Subject: two-finger escapement for our catalogue

We make pneumatic components and sell them by catalogue to builders of small feeding and assembly machines. They want a two-finger pneumatic escapement: it sits beside a conveyor or chute, and its fingers slide across the queue in turn to let one part through at a time. At least one finger must bar the way at every moment, even if the air fails or somebody pushes a waiting finger back with 150 N.

It joins our 20 mm bore class: 20 mm stroke (+1/0), 157 N out and 118 N back at 0.5 MPa, 200 mm/s. From 0.4 MPa it must work with the queue pushing 48 N sideways on a finger's end. One five-port valve with throttles supplies 0.2 to 0.7 MPa. Our 4 mm round magnetic switches must fit below the top face. It runs indoors at 5 to 60 °C, in light dust, without relubrication.

Existing plates, blades and hoses must fit. The fingers lie 28.5 mm apart, 15 mm above the base, and reach 48.5 mm from the front; their tips are 11 mm wide, with M5 cross threads 6.5 and 19 mm from the end. Bolts (M5 from above, M6 from below) stand 54 mm apart across, 16.5 and 60 mm from the front; 4 mm dowels lie on the centre line at 10.5 and 46 mm. M5 ports go in the rear, behind the fingers, and in one side, 7 mm up, 12 and 53.5 mm from the rear. Our scraper plate needs three M3 threads in the front: two 53 mm apart, 5.5 mm up, and one central, 15 mm up. Stay within 175 x 75 x 35 mm, fingers out, and 750 g.

We plan 3,000 a year at a factory cost of €70, with at most €15,000 for tooling. We mill, turn, grind, weld and bend sheet in house; local suppliers cast, forge, mould, extrude, sinter, harden and plate.

## Design

**One finger always across the queue**

The simplest drive is one cylinder and a rocker that pushes one finger out as it pulls the other in. At mid-stroke both fingers are then 10 mm short, and a small part can slip past. So each finger gets its own cylinder, and must arrive before its neighbour leaves.

Three load cases follow from the brief: 48 N sideways at the end of a finger that is out, 150 N pushing a finger back with the air off, and 0.7 MPa in the cylinders.

**Cylinders behind the fingers**

A 20 mm bore gives 314 mm², so 157 N at 0.5 MPa. The return force of 118 N leaves 236 mm², hence a 10 mm rod.

A cylinder above its finger would need 20 + 13 mm and three walls of about 3 mm, or 42 mm. The limit is 35 mm. In line, the unit is 29.5 mm high and 155 mm long with the fingers out. At the given pitch of 28.5 mm, 8.5 mm of metal remains between the bores, enough for the air passages.

**Guiding 48 N on a long overhang**

The load acts 48.5 mm ahead of the front face. On the inner side I count only the 23 mm of guide ahead of the interlock's pocket, which opens most of the wall's height. The tail reaction is 48 × 48.5 / 23 = 101 N, and the front one 149 N. With greased friction of 0.12, my assumption, the guide takes 250 × 0.12 = 30 N. I allow 12 N for the seals. At 0.4 MPa the return stroke has 236 × 0.4 = 94 N.

Ball rails would cut the friction, but I expect a pair to take most of the €70. Plain channels in the body win: hard-anodised aluminium against ground steel, with 0.045 mm of side play after coating. At the fingertip that play becomes about 0.12 mm to either side.

The finger is C45 steel, 12.98 mm square. Bending is slight: 48 × 48.5 / 364 mm³ = 6.4 MPa at the front face. The section is set by the tail, where a slot for the rod 8.9 mm wide leaves walls of 2.0 mm. The shank is induction hardened and ground; the threaded tip stays tough.

**A loose hook between rod and finger**

A rod screwed into the finger would carry side load into its seal. Instead, a head of 8.3 mm on a 4.5 mm neck hooks into an upright T-slot. It floats 0.3 mm to each side and 0.2 mm lengthwise. At 0.7 MPa the neck carries 220 N on 15.9 mm², or 14 MPa. Piston and rod are turned as one piece from 303 stainless, so that they run true without a joint to seal. The piston travels 20.4 mm, and the finger 20.2 mm after the float.

**The arriving piston is the valve**

Limit valves on each finger could do the sequencing, but they add pieces and cost. The piston can do it alone. Each port feeds the chamber behind its own piston. When that piston is fully out, its seal has passed a 1 mm side hole 70 mm from the front face. Air then crosses to the front of the other cylinder and sends that finger home.

The two crossing passages are drilled at 2.5 mm; only their last 2 to 3 mm is 1 mm in diameter, so the fine drill has little to do. Pressed balls close their mouths. Each side hole has rounded edges and lies in a relief 0.25 mm deep, so that the passing seal isn't pressed into it.

Side port B enters its bore directly. Side port A feeds a lengthwise gallery, from which a slanted link climbs to bore A. The steep flank of a groove in the base gives that link's drill a square start. The port's feed passes 1.0 mm under the finger channel.

At 200 mm/s a piston needs 314 × 200 = 63 cm³/s, or 0.38 l/s of free air at 0.5 MPa. I estimate that a choked 1 mm orifice passes about 0.7 l/s.

While one finger goes out, both front chambers exhaust through the chamber behind the waiting finger. That finger stays out as long as the pressure behind it exceeds 236/314, or 75%, of that in front. The port's 1 mm orifice is meant to hold it up.

**A cam for when the air fails**

Air can't hold a finger after a supply loss, so a lock is needed. A sliding pin between the fingers would work, but its cross bore could be drilled only through a side wall. A three-cornered cam drops into a pocket milled from above.

A retracting finger pushes one lobe aside with its ramped tail. The cam turns 12 degrees and puts its other lobe behind the neighbour's tail. The first finger's flank then stops it from turning back. Against 150 N, that flank carries 150 × 8.8 / 5.2 = 250 N. On a lobe of 2 mm radius and 7.4 mm contact length this gives about 780 MPa. In such a contact annealed 420 yields at about 580 MPa, hardened 420 above 2,000. Hence hardened 420 stainless for the cam and a hardened finger.

The cam's pivot is a bought 4 mm needle roller, pressed into the body and seated in the cover. Held at both ends, it also locates the cover.

**Two extrusions instead of a casting**

The switches need grooves with lips. A groove right above a bore would break into it: the groove's floor lies at 24.6 mm and the bore's top at 25.0 mm. Moved 7 mm inboard, it leaves 1.5 mm of wall.

Milled from solid, these lipped grooves would need special cutters on every piece. A die-casting tool would take the whole €15,000. An extrusion die forms the grooves at once, so body and cover are lengths of 6063-T6, each from its own die, then machined and hard anodised. I expect the same budget to allow two small moulds for the urethane bumpers, but no forging or sintering tools. Fingers and cam are therefore milled from flat bar, and pistons and end caps turned.

**Stops and rear closure**

A urethane ring round the rod ends the stroke out: 220 N on 106 mm² is 2.1 MPa. A slotted urethane disc in the end cap ends the stroke in. The cap carries the rear port. A retaining ring holds it against 0.7 × 315 = 221 N, and a set screw keeps it from turning when a fitting is tightened.

Seals, magnets, rings, screws, plugs and balls are bought. The seals are nitrile, which suits 60 °C and grease. The unit has no cables of its own; hoses screw into the rear or the side ports, and plugs close the side pair as delivered.

**Assembly from the rear, then from above**

Balls go in first, then rod seals, pistons, caps, retaining rings and set screws. The needle and cam follow from above. Each finger is lowered so that its slot catches the rod's head; the cover and four M4 screws close the guides. Grease packed in the cam pocket is the store for life. For service, the cover comes off and the fingers lift out without opening a cylinder.

**Check against the brief**

- One finger always out: the cam meets this by its geometry, also against 150 N, but a locked finger gives way by about 0.6 mm first. That the air alone keeps the waiting finger clear of the cam is to be tested; with the throttles open I estimate next to no margin, and at 0.2 MPa friction may have to hold it. The port orifices must therefore become narrower than the side holes, and the speed be worked out again.
- Stroke: 20.2 mm as drawn, for 20 to 21 mm. Whether length tolerances and the bumpers' squeeze stay within that must be worked out before release. Forces: met during the strokes, 157 and 118 N before friction and back pressure. Once its neighbour is in, a finger has air on both sides of its piston, and only 0.5 × (314 - 236) = 39 N and the cam hold it out.
- Speed of 200 mm/s: to be tested.
- 48 N sideways at 0.4 MPa: 42 of 94 N used; the friction is to be tested. Below 0.4 MPa the side load must fall in proportion.
- Supply: at 0.7 MPa the thinnest bore wall, 1.2 mm beside the rear bolt holes, sees about 0.7 × 10 / 1.2 = 5.8 MPa; 6063-T6 bears about 70 MPa in fatigue, met. Starting at 0.2 MPa is to be tested.
- Switches: met, in grooves 4.2 mm wide and 4.4 mm deep. Plates, blades, hoses and scraper: met, with all holes and threads at the given places and tips 10.96 mm wide.
- Temperature, dust and grease life: to be tested. Without the scraper, dust can enter beside the fingers; unless the test clears this, every unit needs one.
- Size: met, 155 x 67 x 29.5 mm with plugs, of 175 x 75 x 35 mm. Mass: met, about 650 of 750 g.
- Cost and tooling: not costed; quotes must be set against €70 and €15,000. Plain guides, extrusions, bar stock and sequencing without extra valves serve them.

One weak spot remains: between the retaining ring's groove and the switch groove the wall is only 0.5 mm. It lies behind the cap's seal and holds no pressure, but it backs the ring. It stays open: if the extrusion's tolerance can thin it further, the switch groove must move inboard.

design.py (build123d, millimetres) builds the pieces and their assembly, and ends with product, the parts list, where each made piece names the folder of its shop programs. Its other words: bodies: what moves as one, the first standing still; joins: how the copies of a body hold; joints: a tree, each at 0 in the pose drawn; flexible: thin and springy; stops: copies that meet at the end of a range; followers: pushed along until they touch; order: each copy with the way it comes from, and how far; show: about six seconds of the product at work; stands: false if it is held, hung or bolted down; mounted: what a wall, door or bench holds; pushed: stays until it is moved on; carries: the load of its use; yearly: how many are made in a year; spec: the ratings, loads, sizes and flows of such a product; drives: what moves each axis; tools: tool points with their payload.

FILE: design.py
"""Two-finger pneumatic escapement, 20 mm bore, 20 mm stroke.

x runs from the body's front face to its rear, y across it, z up from the base.
Finger A lies at -y and finger B at +y; both are drawn fully out.
"""

from math import cos, radians, sin, tan
from typing import NamedTuple

from build123d import *


# Main sizes
LENGTH, WIDTH, HEIGHT = 106.5, 64, 29.5
AXIS_Y, AXIS_Z = 14.25, 15  # fingers, rods and bores
STROKE, REACH = 20.4, 48.5  # the piston's stroke; after the floating joint's play the finger keeps its 20 +1/0
SIDES = (-1, 1)
EDGE = 0.3  # broken edges and lead-ins
COUNTERSINK = 0.2  # at the mouths of threads and of the gallery
DRILL_POINT = 118
THREADS = {3: (0.5, 2.5), 4: (0.7, 3.3), 5: (0.8, 4.2), 6: (1, 5)}  # ISO metric coarse: pitch, tap drill
# Body and cover are drawn as cut; the hard anodising then closes each hole and slot by 0.025.
ALLOWANCE = 0.04  # on sliding and locating holes, which so finish 0.015 over their nominal size, within H9

# Extruded sections of body and cover
CORNER_R = 1
LAND_Y, RECESS = 20.75, 1  # the top is sunk between two lands
RIB_Y, RIB_W, RIB_H = 7.25, 5.5, 0.5
SWITCH_D, SWITCH_DEPTH, SWITCH_MOUTH, LIP_R = 4.2, 2.8, 3, 0.4  # 4 mm round auto switches slide in, after die tolerance and coat
SEAM = 0.3  # V-line along each side, level with the cover joint
VEE_Y, VEE_Z, VEE_ANGLE, VEE_R = 9.5, 3.75, 30, 0.5  # right-angled grooves in the base
KEEL_Z = 0.3  # the strip between them stands clear of the mounting face

# Finger
FINGER_W, FINGER_L = 12.98, 78  # 13 h9
TIP_W, TIP_L = 10.96, 25.5  # 11 0/-0.1
SHOULDER = (FINGER_W - TIP_W) / 2  # at 45 degrees
BLADE_M, BLADE_FIRST, BLADE_PITCH = 5, 6.5, 12.5
RAMP_L, RAMP_ANGLE, RAMP_R = 1.5, 30, 1  # the tail's corners work the cam, and are blended into the flanks
HOOK_L, SLOT_NECK, SLOT_W, SLOT_L = 3, 5.1, 8.9, 3  # T-slot

# Guides
CHANNEL_W = 13.06  # 0.045 of side play once body and finger are coated
CHANNEL_L, CHANNEL_R = 54.5, 5
STEP_L, STEP_Z = 55.5, AXIS_Z + CHANNEL_W / 2
COVER_GAP = 0.2
COVER_L, COVER_T = STEP_L - COVER_GAP, HEIGHT - STEP_Z
SCREW_M, SCREW_L, SCREW_HEAD_D, SCREW_HEAD_H = 4, 10, 7, 4  # ISO 4762 M4 x 10
SCREW_X, SCREW_Y, SCREW_DEPTH = (5.5, 49), 26.5, 7.5
SCREW_HOLE_D, COUNTERBORE_D, COUNTERBORE_DEPTH = 4.5, 8, 4.2

# Interlock
CAM_X, CAM_T, CAM_PLAY, CAM_BORE = 28.3, 8, 0.2, 4.05
CAM_FLANK, CAM_BACK, CAM_NOSE_R, CAM_LOBE_R = 4, 5.9, 3, 2  # a right-angled triangle round the pivot
CAM_SWING = 16  # until a lobe meets the tail of a finger that is out
POCKET_X, POCKET_Z = (23, 36.5), STEP_Z - CAM_T - CAM_PLAY
NEEDLE_D, NEEDLE_L, NEEDLE_Z = 4, 19.8, 5.5  # ISO 3096 needle roller
NEEDLE_HOLE, NEEDLE_PILOT, NEEDLE_PILOT_Z = 3.99, 3.8, 4.5  # 0.035 tight once coated
NEEDLE_SEAT_DEPTH, NEEDLE_SEAT_DRILLED = 4.2, 4.8  # the cover holds the needle's upper end, and is located by it

# Cylinders
BORE_D, BORE_X = 20, 62.6
ROD_HOLE, ROD_D = 10, 9.96
ROD_SEAL_D, ROD_SEAL_X, ROD_SEAL_W, ROD_SEAL_GROOVE, THROAT_D = 13, 58.6, 2.2, 2.5, 11
ROD_LIP, ROD_LIP_FLARE = 0.5, 0.2
HEAD_D, HEAD_L, NECK_D, NECK_L, ROD_CONE_ANGLE = 8.3, 2.8, 4.5, 4.6, 30
BUMPER_D, BUMPER_BORE, BUMPER_T, BUMPER_SEAT_D = 16, 9.2, 2, 9.5
PISTON_D, PISTON_L, PISTON_X = 19.85, 9.5, BORE_X + BUMPER_T
PISTON_GROOVE_D, PISTON_GROOVE_Z, PISTON_GROOVE_W = 14, 1.1, 2.6
PISTON_SEAL_D, PISTON_SEAL_W = 20.8, 2.24  # free size
MAGNET_GROOVE_D, MAGNET_Z, MAGNET_GROOVE_W = 12, 4.5, 4
MAGNET_D, MAGNET_BORE, MAGNET_W, MAGNET_SLIT = 19, 11.7, 3.8, 0.5  # free size
FLANGE_D = 19  # air passes round magnet and rear flange
HEAD_BUMPER_D, HEAD_BUMPER_BORE, HEAD_BUMPER_T = 14, 5.5, 3  # stands 1.3 out of its cap; the hardest stroke squeezes it 0.6
RIM_D, RIM_T = 15, 1  # the head bumper's rim, which snaps behind the cap's lip
AIR_SLOT_W, AIR_SLOT_DEPTH = 2, 1
HEAD_BUMPER_X = PISTON_X + PISTON_L + STROKE
DRAFT = 1

# Rear closure
CAP_RECESS, CAP_LIP_D, CAP_LIP_LEAD, UNDERCUT_D, UNDERCUT_W = 1.7, 14.2, 0.2, 15.2, 1.2
CAP_X = HEAD_BUMPER_X + HEAD_BUMPER_T - CAP_RECESS
CAP_NOSE_L, CAP_FLANGE_L, CAP_BOSS_D, CAP_BOSS_L, CAP_PLAY = 3.5, 4.5, 12, 2.2, 0.1
CAP_L = CAP_NOSE_L + CAP_FLANGE_L + CAP_BOSS_L
GASKET_BORE, GASKET_CORD = 17.5, 1.5
GASKET_GROOVE_D, GASKET_GROOVE_Z, GASKET_GROOVE_W = 17.6, 0.8, 2
MOUTH_D, MOUTH_X, LEAD_ANGLE = 21, CAP_X + CAP_NOSE_L, 30
RING_D, RING_BORE, RING_T, RING_GROOVE_W = 22, 17.5, 1, 1.1  # groove to DIN 472 for a 21 bore
RING_GAP, RING_EYE_D, RING_EYE_ANGLE = 5, 1.2, 22
RING_X = MOUTH_X + CAP_FLANGE_L + CAP_PLAY
SET_M, SET_L, SET_TIP_D, SET_X = 3, 8, 2.3, 101.5  # ISO 4026 M3 x 8
SET_HOLE_D, SET_HOLE_DEPTH = 3.4, 2.5

# Faces that the machine builder uses
MOUNT_D, MOUNT_X, MOUNT_Y = 5.1, (16.5, 60), 27  # M5 bolts pass through
COVER_MOUNT_D = 5.5  # ISO 273 medium
MOUNT_M, MOUNT_DEPTH = 6, 10  # tapped from below
DOWEL_D, DOWEL_DEPTH, DOWEL_X, DOWEL_PITCH, DOWEL_SLOT_L = 4, 5, 10.5, 35.5, 5  # 4 H9 hole and slot for 4 mm dowels
SCRAPER_M, SCRAPER_DEPTH = 3, 6
SCRAPER_AT = [(-26.5, 5.5), (0, AXIS_Z), (26.5, 5.5)]
PORT_M, PORT_DEPTH, PORT_Z = 5, 5, 7  # M5 x 0.8 air ports
CAP_PORT_DRILLED, CAP_PORT_POINT = 6.6, 140
PORT_X = (LENGTH - 12 - 41.5, LENGTH - 12)  # side ports A and B, on the far side only
PLUG_AF, PLUG_HEAD, PLUG_L, PLUG_SLOT = 7, 2.5, 4, 1
WASHER_D, WASHER_T, WASHER_FITTED = 7, 0.6, 0.5
LABEL_X, LABEL_Z, LABEL_L, LABEL_H, LABEL_T, LABEL_R = 27.5, 9.5, 35, 9.5, 0.1, 0.5

# Air ways
ORIFICE_D, ORIFICE_L = 1, 3  # between each port and its cylinder, and at the end of each sequence passage
PASSAGE_D, FEED_Z = 2.5, 6.2  # side port A's feed runs between the finger channel and the base groove
GALLERY_D, GALLERY_Y, GALLERY_Z, GALLERY_L = 4.5, 1.5, 6, 54
LINK_SPOT_FACE, LINK_DEPTH, FEED_B_DEPTH = 0.3, 13, 13
SIDE_HOLE_X, SIDE_HOLE_R = 70, 0.1  # the side holes' edges are rounded
SPOT_FACE_D = 3.5  # square to its passage; its shallow cone starts the drills and leads the ball in
# Sequence passages: the bore whose side hole it is; that hole's angle from the web; the drill's tilt and skew; the spot face's depth
SEQUENCE = {"lower": (1, 10, 25, 30, 6.5), "upper": (-1, 15, 20, 32, 3)}
# Each side hole lies in a shallow relief with gentle ramps. The passing seal keeps 0.15 of its 0.4 squeeze there:
# it stays tight, and is not pressed into the hole.
RELIEF_D, RELIEF_DEPTH, RELIEF_FLOOR, RELIEF_RAMP = 12, 0.25, 1.6, 1
GALLERY_BALL, PASSAGE_BALL, BALL_GRIP, BALL_SINK = 5, 3, 0.02, 0.7  # 0.045 tight once coated

ON_BASE = (Align.CENTER, Align.CENTER, Align.MIN)
FROM_FRONT = (Align.MIN, Align.CENTER, Align.MIN)


def drill_point(d, point=DRILL_POINT):
    return d / 2 * tan(radians(90 - point / 2))


def tap_drill_depth(size, depth):
    """A blind thread is drilled three pitches deeper than it is tapped."""
    return depth + 3 * THREADS[size][0]


def ball_depth(d):
    return d / 2 + BALL_SINK


def seat_depth(ball_d):
    """A ball's seat runs on past the ball's middle, and ends in a narrower drilling that the ball can't enter."""
    return ball_depth(ball_d) + 0.3 * ball_d


def toward_web(side, angle):
    """From a bore's axis toward the other bore, turned up by the angle in bore A and down in bore B."""
    return Vector(0, cos(radians(angle)), sin(radians(angle))) * -side


def side_hole(side, angle):
    """The middle of a side hole, in the floor of its relief."""
    return Vector(SIDE_HOLE_X, side * AXIS_Y, AXIS_Z) + toward_web(side, angle) * ((BORE_D + ALLOWANCE) / 2 + RELIEF_DEPTH)


class Drilling(NamedTuple):
    """A straight air way. Depths count from its mouth, which lies on a face that is square to it."""
    mouth: Vector
    way: Vector
    d: float
    depth: float
    orifice: bool = False  # it ends in an orifice
    ball: float = 0  # the ball that closes its mouth
    spot_face: float = 0  # how far the mouth is sunk into the body


def air_drillings():
    inward = Vector(0, -1, 0)

    # Side port B opens into bore B. Side port A feeds a gallery from the rear face, which a link from the far base
    # groove's steep flank joins to bore A.
    link_way, gallery = Vector(0, -cos(radians(VEE_ANGLE)), sin(radians(VEE_ANGLE))), Vector(PORT_X[1], GALLERY_Y, GALLERY_Z)
    link_mouth = gallery + link_way * ((Vector(PORT_X[1], VEE_Y, VEE_Z) - gallery).dot(link_way) + LINK_SPOT_FACE)
    found = {
        "feed A": Drilling(Vector(PORT_X[0], WIDTH / 2, FEED_Z), inward, PASSAGE_D, WIDTH / 2 - GALLERY_Y - GALLERY_D / 4),
        "feed B": Drilling(Vector(PORT_X[1], WIDTH / 2, PORT_Z), inward, ORIFICE_D, FEED_B_DEPTH),
        "gallery": Drilling(Vector(LENGTH, GALLERY_Y, GALLERY_Z), Vector(-1, 0, 0), GALLERY_D, GALLERY_L, ball=GALLERY_BALL),
        "link": Drilling(link_mouth, link_way, PASSAGE_D, LINK_DEPTH, True, PASSAGE_BALL, LINK_SPOT_FACE)}

    # A sequence passage clips the front corner of one bore and ends in the other's side hole, just behind the seal of a piston
    # that is fully out. One is drilled from the base and one from the step behind the cover; they cross without meeting.
    for name, (side, angle, tilt, skew, spot_face) in SEQUENCE.items():
        end = side_hole(side, angle)
        way = Vector(sin(radians(skew)), 0, 0) - toward_web(side, tilt) * cos(radians(skew))
        run = (end.Z / way.Z if name == "lower" else (end.X - STEP_L) / way.X) - spot_face
        found[f"{name} sequence passage"] = Drilling(end - way * run, way, PASSAGE_D, run - ORIFICE_L, True, PASSAGE_BALL, spot_face)
    return found


def drill(d, depth, lead=0.0, point=DRILL_POINT):
    """The room that a twist drill leaves along +z, with a lead-in chamfer at its mouth."""
    with BuildPart() as hole:
        with BuildSketch(Plane.XZ):
            mouth = [(d / 2 + lead, 0), (d / 2, lead)] if lead else [(d / 2, 0)]
            Polygon((0, 0), *mouth, (d / 2, depth), (0, depth + drill_point(d, point)), align=None)
        revolve(axis=Axis.Z)
    return hole.part


def tapped(size, depth, drilled=None, point=DRILL_POINT):
    """The room of a countersunk, tapped hole along +z."""
    with BuildPart() as hole:
        add(drill(THREADS[size][1], drilled or tap_drill_depth(size, depth), point=point))
        add(drill(size, depth, COUNTERSINK, point=180))
    return hole.part


def top_outline():
    """Half the top of body and cover, from the outer corner to the centre line."""
    floor, rib_in, rib_out = HEIGHT - RECESS, RIB_Y - RIB_W / 2, RIB_Y + RIB_W / 2
    return [(WIDTH / 2, HEIGHT), (LAND_Y, HEIGHT), (LAND_Y - RECESS, floor), (rib_out + RIB_H, floor),
            (rib_out, floor + RIB_H), (rib_in, floor + RIB_H), (rib_in - RIB_H, floor), (0, floor)]


def corners_at(sketch, *points):
    """The vertices of a sketch that lie at these points."""
    return [min(sketch.vertices(), key=lambda v: abs(v.X - x) + abs(v.Y - y)) for x, y in points]


def body_section():
    slope = tan(radians(VEE_ANGLE))
    keel, side = (VEE_Y - (VEE_Z - KEEL_Z) * slope, KEEL_Z), WIDTH / 2
    with BuildSketch() as section:
        Polygon((0, KEEL_Z), keel, (VEE_Y, VEE_Z), (VEE_Y + VEE_Z / slope, 0), (side, 0), (side, STEP_Z - SEAM),
                (side - SEAM, STEP_Z), (side, STEP_Z + SEAM), *top_outline(), align=None)
        fillet(corners_at(section, keel, (side, 0), (side, HEIGHT)), CORNER_R)
        fillet(corners_at(section, (VEE_Y, VEE_Z)), VEE_R)
        with Locations((RIB_Y, HEIGHT - SWITCH_DEPTH)):
            Circle(SWITCH_D / 2, mode=Mode.SUBTRACT)
            Rectangle(SWITCH_MOUTH, SWITCH_DEPTH, align=(Align.CENTER, Align.MIN), mode=Mode.SUBTRACT)
        fillet(corners_at(section, *[(RIB_Y + s * SWITCH_MOUTH / 2, HEIGHT) for s in SIDES]), LIP_R)
        mirror(about=Plane.YZ)
    return section.sketch


def cover_section():
    with BuildSketch() as section:
        Polygon((0, 0), (WIDTH / 2 - SEAM, 0), (WIDTH / 2, SEAM), *[(y, z - STEP_Z) for y, z in top_outline()], align=None)
        fillet(corners_at(section, (WIDTH / 2, COVER_T)), CORNER_R)
        mirror(about=Plane.YZ)
    return section.sketch


def broken_ends(length, bottom):
    """The outer envelope of body or cover, with the edges of both ends chamfered."""
    with BuildPart() as envelope:
        with BuildSketch(Plane.YZ):
            with Locations((0, bottom)):
                RectangleRounded(WIDTH, HEIGHT, CORNER_R, align=(Align.CENTER, Align.MIN))
        extrude(amount=length)
        ends = envelope.edges().group_by(Axis.X)
        chamfer(ends[0] + ends[-1], EDGE)
    return envelope.part


def cylinder_room():
    """Rod hole, rod seal groove, bore, cap seat and ring groove, along +z from the body's front face."""
    lead = EDGE / tan(radians(LEAD_ANGLE))
    rod_r, bore_r = (ROD_HOLE + ALLOWANCE) / 2, (BORE_D + ALLOWANCE) / 2
    with BuildPart() as room:
        with BuildSketch(Plane.XZ):
            start = CHANNEL_L - CHANNEL_R
            Polygon((0, start), (rod_r, start), (rod_r, ROD_SEAL_X), (THROAT_D / 2, ROD_SEAL_X),
                    (THROAT_D / 2, BORE_X), (bore_r, BORE_X), (bore_r, MOUTH_X - lead), (bore_r + EDGE, MOUTH_X),
                    (MOUTH_D / 2, MOUTH_X), (MOUTH_D / 2, LENGTH - lead), (MOUTH_D / 2 + EDGE, LENGTH), (0, LENGTH), align=None)
        revolve(axis=Axis.Z)
        with Locations((0, 0, ROD_SEAL_X)):
            Cylinder(ROD_SEAL_D / 2, ROD_SEAL_GROOVE, align=ON_BASE)
        with Locations((0, 0, RING_X)):
            Cylinder(RING_D / 2, RING_GROOVE_W, align=ON_BASE)
    return room.part


def relief_room():
    """The room of a side hole's relief: a disc about z whose rim is bevelled on both sides."""
    rim, floor = RELIEF_D / 2, RELIEF_FLOOR / 2
    root, end = rim - 2 * RELIEF_DEPTH, floor + 2 * RELIEF_RAMP
    with BuildPart() as room:
        with BuildSketch(Plane.XZ):
            Polygon((0, -end), (root, -end), (rim, -floor), (rim, floor), (root, end), (0, end), align=None)
        revolve(axis=Axis.Z)
    return room.part


def make_body():
    down, up = (0, 0, -1), (0, 0, 1)
    with BuildPart() as body:
        with BuildSketch(Plane.YZ):
            add(body_section())
        extrude(amount=LENGTH)
        add(broken_ends(LENGTH, 0), mode=Mode.INTERSECT)

        # Step for the cover, finger channels and cam pocket
        with Locations((0, 0, STEP_Z)):
            Box(STEP_L, WIDTH, COVER_T, align=FROM_FRONT, mode=Mode.SUBTRACT)
        with BuildSketch(Plane.XY.offset(STEP_Z)) as channels:
            with Locations(*[(0, s * AXIS_Y) for s in SIDES]):
                Rectangle(CHANNEL_L, CHANNEL_W, align=(Align.MIN, Align.CENTER))
            fillet(channels.vertices().group_by(Axis.X)[-1], CHANNEL_R)
        extrude(amount=-CHANNEL_W, mode=Mode.SUBTRACT)
        with Locations((POCKET_X[0], 0, POCKET_Z)):
            Box(POCKET_X[1] - POCKET_X[0], 2 * AXIS_Y, STEP_Z - POCKET_Z, align=FROM_FRONT, mode=Mode.SUBTRACT)
        rims = body.edges().filter_by(Axis.X).filter_by_position(Axis.Z, STEP_Z - 0.01, STEP_Z + 0.01)
        chamfer([e for e in rims if abs(e.center().Y) < AXIS_Y + CHANNEL_W], EDGE)
        with Locations(Plane((CAM_X, 0, POCKET_Z), z_dir=down)):
            add(drill(NEEDLE_HOLE, POCKET_Z - NEEDLE_Z, EDGE), mode=Mode.SUBTRACT)
            add(drill(NEEDLE_PILOT, POCKET_Z - NEEDLE_PILOT_Z), mode=Mode.SUBTRACT)
        with Locations(*[Plane((x, s * SCREW_Y, STEP_Z), z_dir=down) for x in SCREW_X for s in SIDES]):
            add(tapped(SCREW_M, SCREW_DEPTH), mode=Mode.SUBTRACT)

        # Cylinders, and the set screws' threads
        with Locations(*[Plane((0, s * AXIS_Y, AXIS_Z), x_dir=up, z_dir=(1, 0, 0)) for s in SIDES]):
            add(cylinder_room(), mode=Mode.SUBTRACT)
        with Locations(*[Plane((SET_X, s * WIDTH / 2, AXIS_Z), z_dir=(0, -s, 0)) for s in SIDES]):
            add(drill(SET_M, WIDTH / 2 - AXIS_Y, COUNTERSINK), mode=Mode.SUBTRACT)

        # Mounting and locating holes, scraper threads
        for x, top in zip(MOUNT_X, (STEP_Z, HEIGHT)):
            with Locations(*[Plane((x, s * MOUNT_Y, top), z_dir=down) for s in SIDES]):
                add(drill(MOUNT_D, HEIGHT, EDGE), mode=Mode.SUBTRACT)
            with Locations(*[(x, s * MOUNT_Y, 0) for s in SIDES]):
                add(drill(MOUNT_M, MOUNT_DEPTH, COUNTERSINK, point=180), mode=Mode.SUBTRACT)
        with BuildSketch(Plane.XY.offset(KEEL_Z)):
            with Locations((DOWEL_X, 0)):
                Circle((DOWEL_D + ALLOWANCE) / 2)
            with Locations((DOWEL_X + DOWEL_PITCH, 0)):
                SlotOverall(DOWEL_SLOT_L + ALLOWANCE, DOWEL_D + ALLOWANCE)
        extrude(amount=DOWEL_DEPTH, mode=Mode.SUBTRACT)
        chamfer(body.edges(Select.LAST).group_by(Axis.Z)[0], EDGE)
        with Locations(*[Plane((0, y, z), z_dir=(1, 0, 0)) for y, z in SCRAPER_AT]):
            add(tapped(SCRAPER_M, SCRAPER_DEPTH), mode=Mode.SUBTRACT)

        # Side ports and air drillings
        with Locations(*[Plane((x, WIDTH / 2, PORT_Z), z_dir=(0, -1, 0)) for x in PORT_X]):
            add(tapped(PORT_M, PORT_DEPTH), mode=Mode.SUBTRACT)
        for hole in air_drillings().values():
            if hole.spot_face:
                with Locations(Plane(hole.mouth - hole.way * 2 * hole.spot_face, z_dir=hole.way)):
                    add(drill(SPOT_FACE_D, 2 * hole.spot_face), mode=Mode.SUBTRACT)
            with Locations(Plane(hole.mouth, z_dir=hole.way)):
                add(drill(hole.d, hole.depth), mode=Mode.SUBTRACT)
                if hole.orifice:
                    add(drill(ORIFICE_D, hole.depth + ORIFICE_L + ORIFICE_D), mode=Mode.SUBTRACT)
                if hole.ball:
                    add(drill(hole.ball - BALL_GRIP, seat_depth(hole.ball), 0 if hole.spot_face else COUNTERSINK), mode=Mode.SUBTRACT)

        # Reliefs and rounded edges where the piston seals pass the side holes
        for side, angle, *_ in SEQUENCE.values():
            centre, outward = side_hole(side, angle), toward_web(side, angle)
            with Locations(Plane(centre - outward * RELIEF_D / 2, x_dir=-outward, z_dir=(1, 0, 0))):
                add(relief_room(), mode=Mode.SUBTRACT)
            fillet([e for e in body.edges() if all((v.center() - centre).length < 0.7 * ORIFICE_D for v in e.vertices())], SIDE_HOLE_R)
    return body.part


def make_cover():
    down = (0, 0, -1)
    with BuildPart() as cover:
        with BuildSketch(Plane.YZ):
            add(cover_section())
        extrude(amount=COVER_L)
        add(broken_ends(COVER_L, -STEP_Z), mode=Mode.INTERSECT)
        with Locations(*[(x, s * SCREW_Y, COVER_T) for x in SCREW_X for s in SIDES]):
            CounterBoreHole(SCREW_HOLE_D / 2, COUNTERBORE_D / 2, COUNTERBORE_DEPTH)
        with Locations(*[Plane((MOUNT_X[0], s * MOUNT_Y, COVER_T), z_dir=down) for s in SIDES]):
            add(drill(COVER_MOUNT_D, COVER_T, EDGE), mode=Mode.SUBTRACT)
        with Locations((CAM_X, 0, 0)):
            add(drill(NEEDLE_D + ALLOWANCE, NEEDLE_SEAT_DEPTH, EDGE, point=180), mode=Mode.SUBTRACT)
            Cylinder(NEEDLE_PILOT / 2, NEEDLE_SEAT_DRILLED, align=ON_BASE, mode=Mode.SUBTRACT)
    return cover.part


def make_finger():
    """Along +x from the middle of the tip's end face."""
    half, ramp_w = FINGER_W / 2, RAMP_L / tan(radians(RAMP_ANGLE))
    with BuildPart() as finger:
        with BuildSketch():
            Polygon((0, 0), (FINGER_L, 0), (FINGER_L, half), (TIP_L, half), (TIP_L - SHOULDER, TIP_W / 2), (0, TIP_W / 2), align=None)
            mirror(about=Plane.XZ)
        extrude(amount=half, both=True)
        chamfer([e for e in finger.edges() if abs(e.tangent_at().X) > 0.5 or e.center().X < EDGE], EDGE)

        # Ramps for the cam, and the T-slot of the floating joint
        with BuildSketch() as tail:
            Polygon((FINGER_L, half - ramp_w), (FINGER_L, half + EDGE), (FINGER_L - HOOK_L, half + EDGE), (FINGER_L - HOOK_L, half),
                    (FINGER_L - RAMP_L, half), align=None)
            fillet(corners_at(tail, (FINGER_L - RAMP_L, half)), RAMP_R)
            mirror(about=Plane.XZ)
            with Locations((FINGER_L, 0)):
                Rectangle(HOOK_L, SLOT_NECK, align=(Align.MAX, Align.CENTER))
            with Locations((FINGER_L - HOOK_L, 0)):
                Rectangle(SLOT_L, SLOT_W, align=(Align.MAX, Align.CENTER))
        extrude(amount=half, both=True, mode=Mode.SUBTRACT)

        # Threads for the user's blade
        with Locations(*[Plane((BLADE_FIRST + k * BLADE_PITCH, s * TIP_W / 2, 0), x_dir=(1, 0, 0), z_dir=(0, s, 0))
                         for k in range(2) for s in SIDES]):
            CounterSinkHole(BLADE_M / 2, BLADE_M / 2 + COUNTERSINK, counter_sink_angle=90)
    return finger.part


def cam_corners():
    """Nose and both lobes, clockwise round the pivot: x, y and radius."""
    nose = CAM_FLANK / cos(radians(45))
    return [(-nose, 0, CAM_NOSE_R), (CAM_BACK, CAM_BACK + nose, CAM_LOBE_R), (CAM_BACK, -CAM_BACK - nose, CAM_LOBE_R)]


def make_cam():
    with BuildPart() as cam:
        with BuildSketch() as outline:
            Polygon(*[(x, y) for x, y, _ in reversed(cam_corners())], align=None)
            for x, y, radius in cam_corners():
                fillet(corners_at(outline, (x, y)), radius)
        extrude(amount=CAM_T)
        Hole(CAM_BORE / 2)
        chamfer(cam.edges().filter_by(Plane.XY), EDGE)
    return cam.part


ROD_L = PISTON_X - (FINGER_L - REACH - HOOK_L - (SLOT_L + HEAD_L) / 2)  # from the head's end to the piston


def rod_outline():
    """Radius and z from the hooked end to the piston's face at z = 0."""
    neck, cone = -ROD_L + HEAD_L, -ROD_L + HEAD_L + NECK_L
    cone_l = (ROD_D - HEAD_D) / 2 / tan(radians(ROD_CONE_ANGLE))
    return [(HEAD_D / 2 - EDGE, -ROD_L), (HEAD_D / 2, -ROD_L + EDGE), (HEAD_D / 2, neck), (NECK_D / 2, neck),
            (NECK_D / 2, cone), (HEAD_D / 2, cone), (ROD_D / 2, cone + cone_l), (ROD_D / 2, -BUMPER_T),
            (BUMPER_SEAT_D / 2, -BUMPER_T), (BUMPER_SEAT_D / 2, 0)]


def make_piston():
    """Piston and rod are turned as one piece. The piston lies along +z from its front face, the rod along -z."""
    with BuildPart() as piston:
        Cylinder(PISTON_D / 2, MAGNET_Z, align=ON_BASE)
        Cylinder(FLANGE_D / 2, PISTON_L, align=ON_BASE)
        rims = piston.edges().group_by(Axis.Z)
        chamfer(rims[0] + rims[-1], EDGE)
        with BuildSketch(Plane.XZ):
            with Locations((PISTON_GROOVE_D / 2, PISTON_GROOVE_Z)):
                Rectangle(PISTON_D / 2, PISTON_GROOVE_W, align=Align.MIN)
            with Locations((MAGNET_GROOVE_D / 2, MAGNET_Z)):
                Rectangle(PISTON_D / 2, MAGNET_GROOVE_W, align=Align.MIN)
        revolve(axis=Axis.Z, mode=Mode.SUBTRACT)
        with BuildSketch(Plane.XZ):
            Polygon((0, 0), (0, -ROD_L), *rod_outline(), align=None)
        revolve(axis=Axis.Z)
    return piston.part


def make_end_cap():
    """Along +z from its inner face; the set screw's hole points along +x."""
    flange_r = (MOUTH_D - CAP_PLAY) / 2
    with BuildPart() as cap:
        Cylinder((BORE_D - CAP_PLAY) / 2, CAP_NOSE_L, align=ON_BASE)
        with Locations((0, 0, CAP_NOSE_L)):
            Cylinder(flange_r, CAP_FLANGE_L, align=ON_BASE)
        Cylinder(CAP_BOSS_D / 2, CAP_L, align=ON_BASE)
        rims = cap.edges().filter_by(GeomType.CIRCLE).group_by(Axis.Z)
        chamfer(rims[0] + rims[-1], EDGE)
        Cylinder(CAP_LIP_D / 2, CAP_RECESS, align=ON_BASE, mode=Mode.SUBTRACT)
        chamfer(cap.edges(Select.LAST).group_by(Axis.Z)[0], CAP_LIP_LEAD)
        with Locations((0, 0, CAP_RECESS - UNDERCUT_W)):
            Cylinder(UNDERCUT_D / 2, UNDERCUT_W, align=ON_BASE, mode=Mode.SUBTRACT)
        with BuildSketch(Plane.XZ):
            with Locations((GASKET_GROOVE_D / 2, GASKET_GROOVE_Z)):
                Rectangle(flange_r, GASKET_GROOVE_W, align=Align.MIN)
        revolve(axis=Axis.Z, mode=Mode.SUBTRACT)
        with Locations(Plane((0, 0, CAP_L), z_dir=(0, 0, -1))):
            add(tapped(PORT_M, PORT_DEPTH, CAP_PORT_DRILLED, CAP_PORT_POINT), mode=Mode.SUBTRACT)  # rear port, M5 x 0.8
        Hole(ORIFICE_D / 2)
        with Locations(Plane((flange_r, 0, SET_X - CAP_X), z_dir=(-1, 0, 0))):
            add(drill(SET_HOLE_D, SET_HOLE_DEPTH), mode=Mode.SUBTRACT)
    return cap.part


def moulded_ring(outer, bore, thickness):
    """A flat ring on z = 0 with draft on both walls."""
    lean = thickness * tan(radians(DRAFT))
    with BuildPart() as ring:
        with BuildSketch(Plane.XZ):
            Polygon((bore / 2, 0), (outer / 2, 0), (outer / 2 - lean, thickness), (bore / 2 + lean, thickness), align=None)
        revolve(axis=Axis.Z)
    return ring.part


def make_bumper():
    with BuildPart() as bumper:
        add(moulded_ring(BUMPER_D, BUMPER_BORE, BUMPER_T))
    return bumper.part


def make_head_bumper():
    """Its slotted face, at +z, meets the piston: the slots let the air spread over it."""
    with BuildPart() as bumper:
        add(moulded_ring(HEAD_BUMPER_D, HEAD_BUMPER_BORE, HEAD_BUMPER_T))
        add(moulded_ring(RIM_D, HEAD_BUMPER_BORE, RIM_T))
        with Locations((0, 0, HEAD_BUMPER_T - AIR_SLOT_DEPTH)), PolarLocations(0, 4):
            Box(HEAD_BUMPER_D, AIR_SLOT_W, AIR_SLOT_DEPTH, align=FROM_FRONT, mode=Mode.SUBTRACT)
    return bumper.part


# Bought parts; the rubber ones are drawn at their free sizes

def make_piston_seal():
    with BuildPart() as seal:
        with BuildSketch(Plane.XZ):
            with Locations(((PISTON_SEAL_D + PISTON_GROOVE_D) / 4, 0)):
                SlotOverall((PISTON_SEAL_D - PISTON_GROOVE_D) / 2, PISTON_SEAL_W)
        revolve(axis=Axis.Z)
    return seal.part


def make_rod_seal():
    """A U-ring whose lips open toward +z, the pressure side."""
    inner, outer, heel = ROD_HOLE / 2, ROD_SEAL_D / 2, ROD_SEAL_W / 2
    lip_in, lip_out = inner - ROD_LIP_FLARE, outer + ROD_LIP_FLARE
    with BuildPart() as seal:
        with BuildSketch(Plane.XZ):
            Polygon((inner, 0), (outer, 0), (outer, heel), (lip_out, ROD_SEAL_W), (lip_out - ROD_LIP, ROD_SEAL_W),
                    (outer - ROD_LIP, heel), (inner + ROD_LIP, heel), (lip_in + ROD_LIP, ROD_SEAL_W), (lip_in, ROD_SEAL_W),
                    (inner, heel), align=None)
        revolve(axis=Axis.Z)
    return seal.part


def make_o_ring(bore, cord):
    with BuildPart() as ring:
        Torus((bore + cord) / 2, cord / 2)
    return ring.part


def make_magnet():
    """A slit rubber ring, which is opened over the piston's flange and closes on the floor of its groove."""
    with BuildPart() as magnet:
        with BuildSketch():
            Circle(MAGNET_D / 2)
            Circle(MAGNET_BORE / 2, mode=Mode.SUBTRACT)
            Rectangle(MAGNET_D, MAGNET_SLIT, align=(Align.MIN, Align.CENTER), mode=Mode.SUBTRACT)
        extrude(amount=MAGNET_W)
    return magnet.part


def make_retaining_ring():
    """The inverted kind, with no inward lugs; a DIN 472 ring would clear the cap's boss too. Drawn as fitted, with its gap along +x."""
    with BuildPart() as ring:
        with BuildSketch():
            Circle(RING_D / 2)
            Circle(RING_BORE / 2, mode=Mode.SUBTRACT)
            Rectangle(RING_D, RING_GAP, align=(Align.MIN, Align.CENTER), mode=Mode.SUBTRACT)
            with PolarLocations((MOUTH_D + RING_BORE) / 4, 2, -RING_EYE_ANGLE, 2 * RING_EYE_ANGLE, endpoint=True):
                Circle(RING_EYE_D / 2, mode=Mode.SUBTRACT)
        extrude(amount=RING_T)
    return ring.part


def make_needle_roller():
    with BuildPart() as needle:
        Cylinder(NEEDLE_D / 2, NEEDLE_L, align=ON_BASE)
        fillet(needle.edges().filter_by(GeomType.CIRCLE), EDGE)
    return needle.part


def make_cover_screw():
    with BuildPart() as screw:
        Cylinder(SCREW_HEAD_D / 2, SCREW_HEAD_H, align=ON_BASE)
        Cylinder(SCREW_M / 2, SCREW_L, align=(Align.CENTER, Align.CENTER, Align.MAX))
        rims = screw.edges().filter_by(GeomType.CIRCLE).sort_by(Axis.Z)
        chamfer([rims[0], rims[-1]], 0.4)
        with BuildSketch(Plane.XY.offset(SCREW_HEAD_H)):
            RegularPolygon(3 / 2, 6, major_radius=False)  # 3 mm key
        extrude(amount=-2.2, mode=Mode.SUBTRACT)
        with Locations((0, 0, SCREW_HEAD_H)):
            CounterSinkHole(1.4, 1.9, depth=1, counter_sink_angle=90)  # lead-in for the key
    return screw.part


def make_set_screw():
    with BuildPart() as screw:
        Cylinder(SET_M / 2, SET_L, align=(Align.CENTER, Align.CENTER, Align.MAX))
        chamfer(screw.edges().group_by(Axis.Z)[0], (SET_M - SET_TIP_D) / 2)
        with BuildSketch():
            RegularPolygon(1.5 / 2, 6, major_radius=False)  # 1.5 mm key
        extrude(amount=-2, mode=Mode.SUBTRACT)
    return screw.part


def make_port_plug():
    with BuildPart() as plug:
        with BuildSketch():
            RegularPolygon(PLUG_AF / 2, 6, major_radius=False)
        extrude(amount=PLUG_HEAD)
        Cone(PLUG_AF / 2 + PLUG_HEAD / tan(radians(30)), PLUG_AF / 2 - 0.1, PLUG_HEAD, align=ON_BASE, mode=Mode.INTERSECT)
        with Locations((0, 0, PLUG_HEAD)):
            Box(2 * PLUG_AF, PLUG_SLOT, 2 * PLUG_SLOT, mode=Mode.SUBTRACT)
        Cylinder(PORT_M / 2, PLUG_L, align=(Align.CENTER, Align.CENTER, Align.MAX))
        chamfer(plug.edges().group_by(Axis.Z)[0], 0.5)
    return plug.part


def make_plug_gasket():
    with BuildPart() as gasket:
        Cylinder(WASHER_D / 2, WASHER_T)
        Hole(PORT_M / 2)
    return gasket.part


def make_ball(d):
    with BuildPart() as ball:
        Sphere(d / 2)
    return ball.part


def make_label():
    with BuildPart() as label:
        with BuildSketch():
            RectangleRounded(LABEL_L, LABEL_H, LABEL_R)
        extrude(amount=LABEL_T)
    return label.part


def on_axis(side, x, turn=0):
    """A place on a cylinder's axis: z points to the rear, and x, before the turn, to the far side."""
    return Location(Plane((x, side * AXIS_Y, AXIS_Z), x_dir=(0, 1, 0), z_dir=(1, 0, 0))) * Rot(0, 0, turn)


def on_side(side, x, y, z):
    """A place on a side of the body, with z pointing outward."""
    return Location(Plane((x, side * y, z), x_dir=(1, 0, 0), z_dir=(0, side, 0)))


def ball_places(d):
    """Centre and drilling direction of each closing ball of this size."""
    return [(hole.mouth + hole.way * ball_depth(d), hole.way) for hole in air_drillings().values() if hole.ball == d]


# The set screw's tip bears on the cone of the cap's cross hole.
SET_Y = AXIS_Y + (MOUTH_D - CAP_PLAY) / 2 - SET_HOLE_DEPTH - drill_point(SET_HOLE_D - SET_TIP_D) + SET_L

if __name__ == "__main__":
    finger, piston, cap = make_finger(), make_piston(), make_end_cap()
    bumper, head_bumper, magnet, ring = make_bumper(), make_head_bumper(), make_magnet(), make_retaining_ring()
    piston_seal, rod_seal, cap_gasket = make_piston_seal(), make_rod_seal(), make_o_ring(GASKET_BORE, GASKET_CORD)
    screw, set_screw, plug, plug_gasket = make_cover_screw(), make_set_screw(), make_port_plug(), make_plug_gasket()
    gallery_ball, passage_ball = make_ball(GALLERY_BALL), make_ball(PASSAGE_BALL)
    assembly = Compound(children=[
        Location((0, 0, 0)) * make_body(),  # Body-1
        Location((0, 0, STEP_Z)) * make_cover(),  # Cover-1
        *[Location((x, s * SCREW_Y, HEIGHT - COUNTERBORE_DEPTH)) * screw for x in SCREW_X for s in SIDES],  # Cover screw
        *[Location((-REACH, s * AXIS_Y, AXIS_Z)) * finger for s in SIDES],  # Finger
        Location((CAM_X, 0, POCKET_Z + CAM_PLAY / 2)) * make_cam(),  # Cam-1
        Location((CAM_X, 0, NEEDLE_Z)) * make_needle_roller(),  # Needle roller-1
        *[on_axis(s, PISTON_X) * piston for s in SIDES],  # Piston
        *[on_axis(s, PISTON_X + PISTON_GROOVE_Z + PISTON_GROOVE_W / 2) * piston_seal for s in SIDES],  # Piston seal
        *[on_axis(s, PISTON_X + MAGNET_Z + (MAGNET_GROOVE_W - MAGNET_W) / 2, 270) * magnet for s in SIDES],  # Magnet
        *[on_axis(s, BORE_X) * bumper for s in SIDES],  # Bumper
        *[on_axis(s, ROD_SEAL_X) * rod_seal for s in SIDES],  # Rod seal
        *[on_axis(s, CAP_X, 90 - 90 * s) * cap for s in SIDES],  # End cap
        *[on_axis(s, CAP_X + CAP_RECESS) * Rot(180, 0, 0) * head_bumper for s in SIDES],  # Head bumper
        *[on_axis(s, CAP_X + GASKET_GROOVE_Z + GASKET_GROOVE_W / 2) * cap_gasket for s in SIDES],  # Cap gasket
        *[on_axis(s, RING_X + (RING_GROOVE_W - RING_T) / 2, 270) * ring for s in SIDES],  # Retaining ring
        *[on_side(s, SET_X, SET_Y, AXIS_Z) * set_screw for s in SIDES],  # Set screw
        *[on_side(1, x, WIDTH / 2 + WASHER_FITTED, PORT_Z) * plug for x in PORT_X],  # Port plug
        *[on_side(1, x, WIDTH / 2 + WASHER_FITTED / 2, PORT_Z) * plug_gasket for x in PORT_X],  # Plug gasket
        *[Location(centre) * gallery_ball for centre, _ in ball_places(GALLERY_BALL)],  # Gallery ball
        *[Location(centre) * passage_ball for centre, _ in ball_places(PASSAGE_BALL)],  # Passage ball
        on_side(-1, LABEL_X, WIDTH / 2, LABEL_Z) * make_label(),  # Label-1
    ])

REAR, FRONT, ABOVE = [1, 0, 0], [-1, 0, 0], [0, 0, 1]
AXES = [(1, "finger A", -1), (2, "finger B", 1)]
SIDE_LOAD, MOST_BAR = 48, 7  # newtons from the queue; highest supply pressure


def thread(male, size, start, end):
    return {"male": male, "d": size, "pitch": THREADS[size][0], "from": [0, 0, start], "to": [0, 0, end]}


def piston_steps(n):
    return [{"put": [f"Piston-{n}"]},
            {"put": [f"Bumper-{n}"], "from": FRONT, "travel": 45},
            {"put": [f"Piston seal-{n}"], "from": REAR, "travel": 12},
            {"put": [f"Magnet-{n}"], "from": REAR, "travel": 8}]


def cap_steps(n):
    return [{"put": [f"End cap-{n}"]},
            {"put": [f"Cap gasket-{n}"], "from": FRONT, "travel": 6},
            {"put": [f"Head bumper-{n}"], "from": FRONT, "travel": 6}]


def ball_steps(name, d):
    return [{"put": [f"{name}-{k}"], "from": list(-way), "travel": 15} for k, (_, way) in enumerate(ball_places(d), 1)]


product = {
    "name": "Two-finger pneumatic escapement, 20 mm bore",
    "yearly": 3000,
    "pieces": {
        "Body": {"folder": "body", "material": "aluminium 6063-T6", "finish": "#d6d9e2 anodised aluminium"},
        "Cover": {"folder": "cover", "material": "aluminium 6063-T6", "finish": "#d6d9e2 anodised aluminium"},
        "Finger": {"folder": "finger", "material": "steel C45", "finish": "#727276 phosphated steel"},
        "Cam": {"folder": "cam", "material": "stainless steel 420", "finish": "stainless steel"},
        "Piston": {"folder": "piston", "material": "stainless steel 303", "finish": "stainless steel"},
        "End cap": {"folder": "end_cap", "material": "aluminium 6061-T6", "finish": "anodised aluminium"},
        "Bumper": {"folder": "bumper", "material": "TPU", "finish": "#d9b45a plastic"},
        "Head bumper": {"folder": "head_bumper", "material": "TPU", "finish": "#d9b45a plastic"},
        "Piston seal": {"bought": "pneumatic piston seal 20 x 14 x 2.24, NBR", "material": "rubber NBR", "finish": "black rubber"},
        "Rod seal": {"bought": "pneumatic rod lip seal 10 x 13 x 2.2, NBR", "material": "rubber NBR", "finish": "black rubber"},
        "Cap gasket": {"bought": "ORING 17.5x1.5", "material": "rubber NBR"},
        "Magnet": {"bought": "rubber-bonded ferrite magnet, slit ring 19 x 11.7 x 3.8", "material": "rubber NBR",
                   "finish": "dark brown plastic", "grams": 2.4},
        "Retaining ring": {"bought": "inverted internal retaining ring (circlip without inward lugs) JV 21 x 1", "material": "spring steel",
                           "finish": "blackened steel", "flexible": True},
        "Needle roller": {"bought": "needle roller 4 x 19.8, ISO 3096, hardened and ground", "material": "bearing steel 100Cr6", "finish": "steel"},
        "Cover screw": {"bought": "ISO4762 M4x10", "finish": "zinc steel"},
        "Set screw": {"bought": "ISO4026 M3x8"},
        "Port plug": {"bought": "blanking plug M5 x 0.8, 7 across flats", "material": "brass C360", "finish": "nickel",
                      "threads": [thread(True, PORT_M, 0, -PLUG_L)]},
        "Plug gasket": {"bought": "sealing washer for M5 fittings, NBR", "material": "rubber NBR", "finish": "black rubber"},
        "Gallery ball": {"bought": f"BALL {GALLERY_BALL}"},
        "Passage ball": {"bought": f"BALL {PASSAGE_BALL}"},
        "Label": {"bought": "self-adhesive polyester label 35 x 9.5", "material": "PET", "finish": "#e4e6ea plastic"},
    },
    "bodies": {
        "frame": ["Body-1"],
        **{name: [f"{piece}-{n}" for piece in ("Finger", "Piston", "Piston seal", "Magnet", "Bumper")]
           for n, name, _ in AXES},
        "cam": ["Cam-1"],
    },
    "joins": [
        ["Needle roller-1", "Body-1", "press"],
        ["Label-1", "Body-1", "glue"],
        ["Gallery ball-1", "Body-1", "press"],
        *[[f"Passage ball-{k}", "Body-1", "press"] for k in (1, 2, 3)],
        *[[f"Retaining ring-{n}", "Body-1", "snap"] for n in (1, 2)],
        *[[f"Head bumper-{n}", f"End cap-{n}", "snap"] for n in (1, 2)],
    ],
    "joints": [
        *[{"name": name, "type": "slide", "on": "frame", "moves": name, "at": [0, side * AXIS_Y, AXIS_Z], "axis": REAR,
           "range": [0, STROKE]} for _, name, side in AXES],
        {"name": "cam", "type": "hinge", "on": "frame", "moves": "cam", "at": [CAM_X, 0, POCKET_Z + CAM_T / 2], "axis": ABOVE,
         "range": [-CAM_SWING, CAM_SWING]},
    ],
    "stops": [
        *[{"joint": name, "at": 0, "between": [f"Bumper-{n}", "Body-1"]} for n, name, _ in AXES],
        *[{"joint": name, "at": STROKE, "between": [f"Piston-{n}", f"Head bumper-{n}"]} for n, name, _ in AXES],
    ],
    # A retracting finger swings the cam behind the other finger's tail, and its flank then holds the cam there.
    "followers": [{"joint": "cam", "between": ["Cam-1", "Finger-1", "Finger-2"], "pushed": True}],
    # Supply: air at 0.2 to 0.7 MPa from one five-port valve outside the product, with a meter-out throttle in each line
    # that sets the speed; it has no electrics and no cables.
    # Port A (in cap 1, or the front side port) feeds the rear chamber of cylinder A, and port B (in cap 2, or the rear
    # side port) that of cylinder B, each through an orifice. Each front chamber is fed through a sequence passage by the
    # other cylinder. While one finger goes out, both front chambers exhaust through the waiting finger's rear chamber. That
    # port's orifice is no wider than the side hole, so the rear chamber keeps over three quarters of their pressure, even with
    # the throttles open: air holds the waiting finger out, clear of the cam, until the other has arrived. The cam is the lock
    # against a push on the finger or a loss of air.
    # The ratings are those of the stroke out, 314 mm2 at 0.5 and 0.7 MPa. The stroke in gives 118 and 165 N on 236 mm2, and
    # a finger whose neighbour is in has air on both sides: 39 N and the cam hold it out
    "drives": [{"joint": name, "by": ["Body-1", f"Piston-{n}"], "rated": 157, "peak": 220, "speed": 200} for n, name, _ in AXES],
    # The side load of 48 N holds from 0.4 MPa, where the greased guide and the seals take 42 of the 94 N that draw a finger in;
    # at lower pressures it falls in proportion.
    "tools": [{"on": f"Finger-{n}", "at": [-REACH, side * AXIS_Y, AXIS_Z], "payload_kg": round(SIDE_LOAD / 9.81, 1)}
              for n, _, side in AXES],
    # Lubrication for life: lithium soap grease, NLGI 2, on seals, bores and rods before the pistons go in, and on the needle,
    # cam, T-slots, fingers, channels and the cover's underside before the cover goes on. The cam pocket is packed as a store.
    "order": [
        {"put": ["Body-1"]},
        *ball_steps("Gallery ball", GALLERY_BALL),
        *ball_steps("Passage ball", PASSAGE_BALL),
        {"put": ["Rod seal-1", "Rod seal-2"], "from": REAR, "travel": 50},
        *[step for n in (1, 2) for step in (
            {"group": f"piston {n}", "steps": piston_steps(n)},
            {"put": [f"@piston {n}"], "from": REAR, "travel": 85},
            {"group": f"cap {n}", "steps": cap_steps(n)},
            {"put": [f"@cap {n}"], "from": REAR, "travel": 15})],
        {"put": ["Retaining ring-1", "Retaining ring-2"], "from": REAR, "travel": 6},
        *[{"put": [f"Set screw-{n}"], "from": [0, side, 0], "travel": 12} for n, _, side in AXES],
        {"put": ["Needle roller-1"], "from": ABOVE, "travel": 25},
        {"put": ["Cam-1"], "from": ABOVE, "travel": 20},
        {"put": ["Finger-1", "Finger-2"], "from": ABOVE, "travel": 25},
        {"put": ["Cover-1"], "from": ABOVE, "travel": 15},
        {"put": [f"Cover screw-{k}" for k in (1, 2, 3, 4)], "from": ABOVE, "travel": 16},
        {"put": ["Plug gasket-1", "Plug gasket-2"], "from": [0, 1, 0], "travel": 6},
        {"put": ["Port plug-1", "Port plug-2"], "from": [0, 1, 0], "travel": 8},
        {"put": ["Label-1"], "from": [0, -1, 0], "travel": 6},
    ],
    "show": [step for _, name, _ in AXES for step in (
        {"move": {name: 7}, "seconds": 1.7, "steady": True},
        {"move": {name: STROKE}, "seconds": 0.5, "steady": True},
        {"move": {name: 0}, "seconds": 0.8})],
    "stands": False,
    "mounted": ["Body-1"],
    "carries": [{"on": ["Finger-1"], "newtons": SIDE_LOAD, "way": [0, 1, 0]}],
    "spec": {
        "size": [LENGTH + REACH, WIDTH + WASHER_FITTED + PLUG_HEAD, HEIGHT],
        "grams": 650,
        "mates": [["Body-1", "M6"], ["Body-1", "M5"], ["End cap-1", "M5"], ["End cap-2", "M5"], ["Finger-1", "M5"], ["Finger-2", "M5"]],
        "work": [{"drive": name, "by": "fluid", "out": name, "travel": STROKE, "newtons": 118, "rated": 157} for _, name, _ in AXES],
        "loads": [{"in": "Body-1", "bar": MOST_BAR},
                  *[{"on": f"Finger-{n}", "newtons": SIDE_LOAD, "way": [0, 1, 0], "at": [-REACH, side * AXIS_Y, AXIS_Z]}
                    for n, _, side in AXES]],
        # Each port reaches the other cylinder's front chamber only while its own piston is fully out.
        "flows": [{"of": "air", "bar": MOST_BAR, "bore": 1,
                   "in": [LENGTH - 2, side * AXIS_Y, AXIS_Z],
                   "out": [BORE_X + BUMPER_T / 2, -side * AXIS_Y, AXIS_Z + (BORE_D + BUMPER_D) / 4],
                   "open": {name: 0}, "shut": {name: STROKE}} for _, name, side in AXES],
    },
}
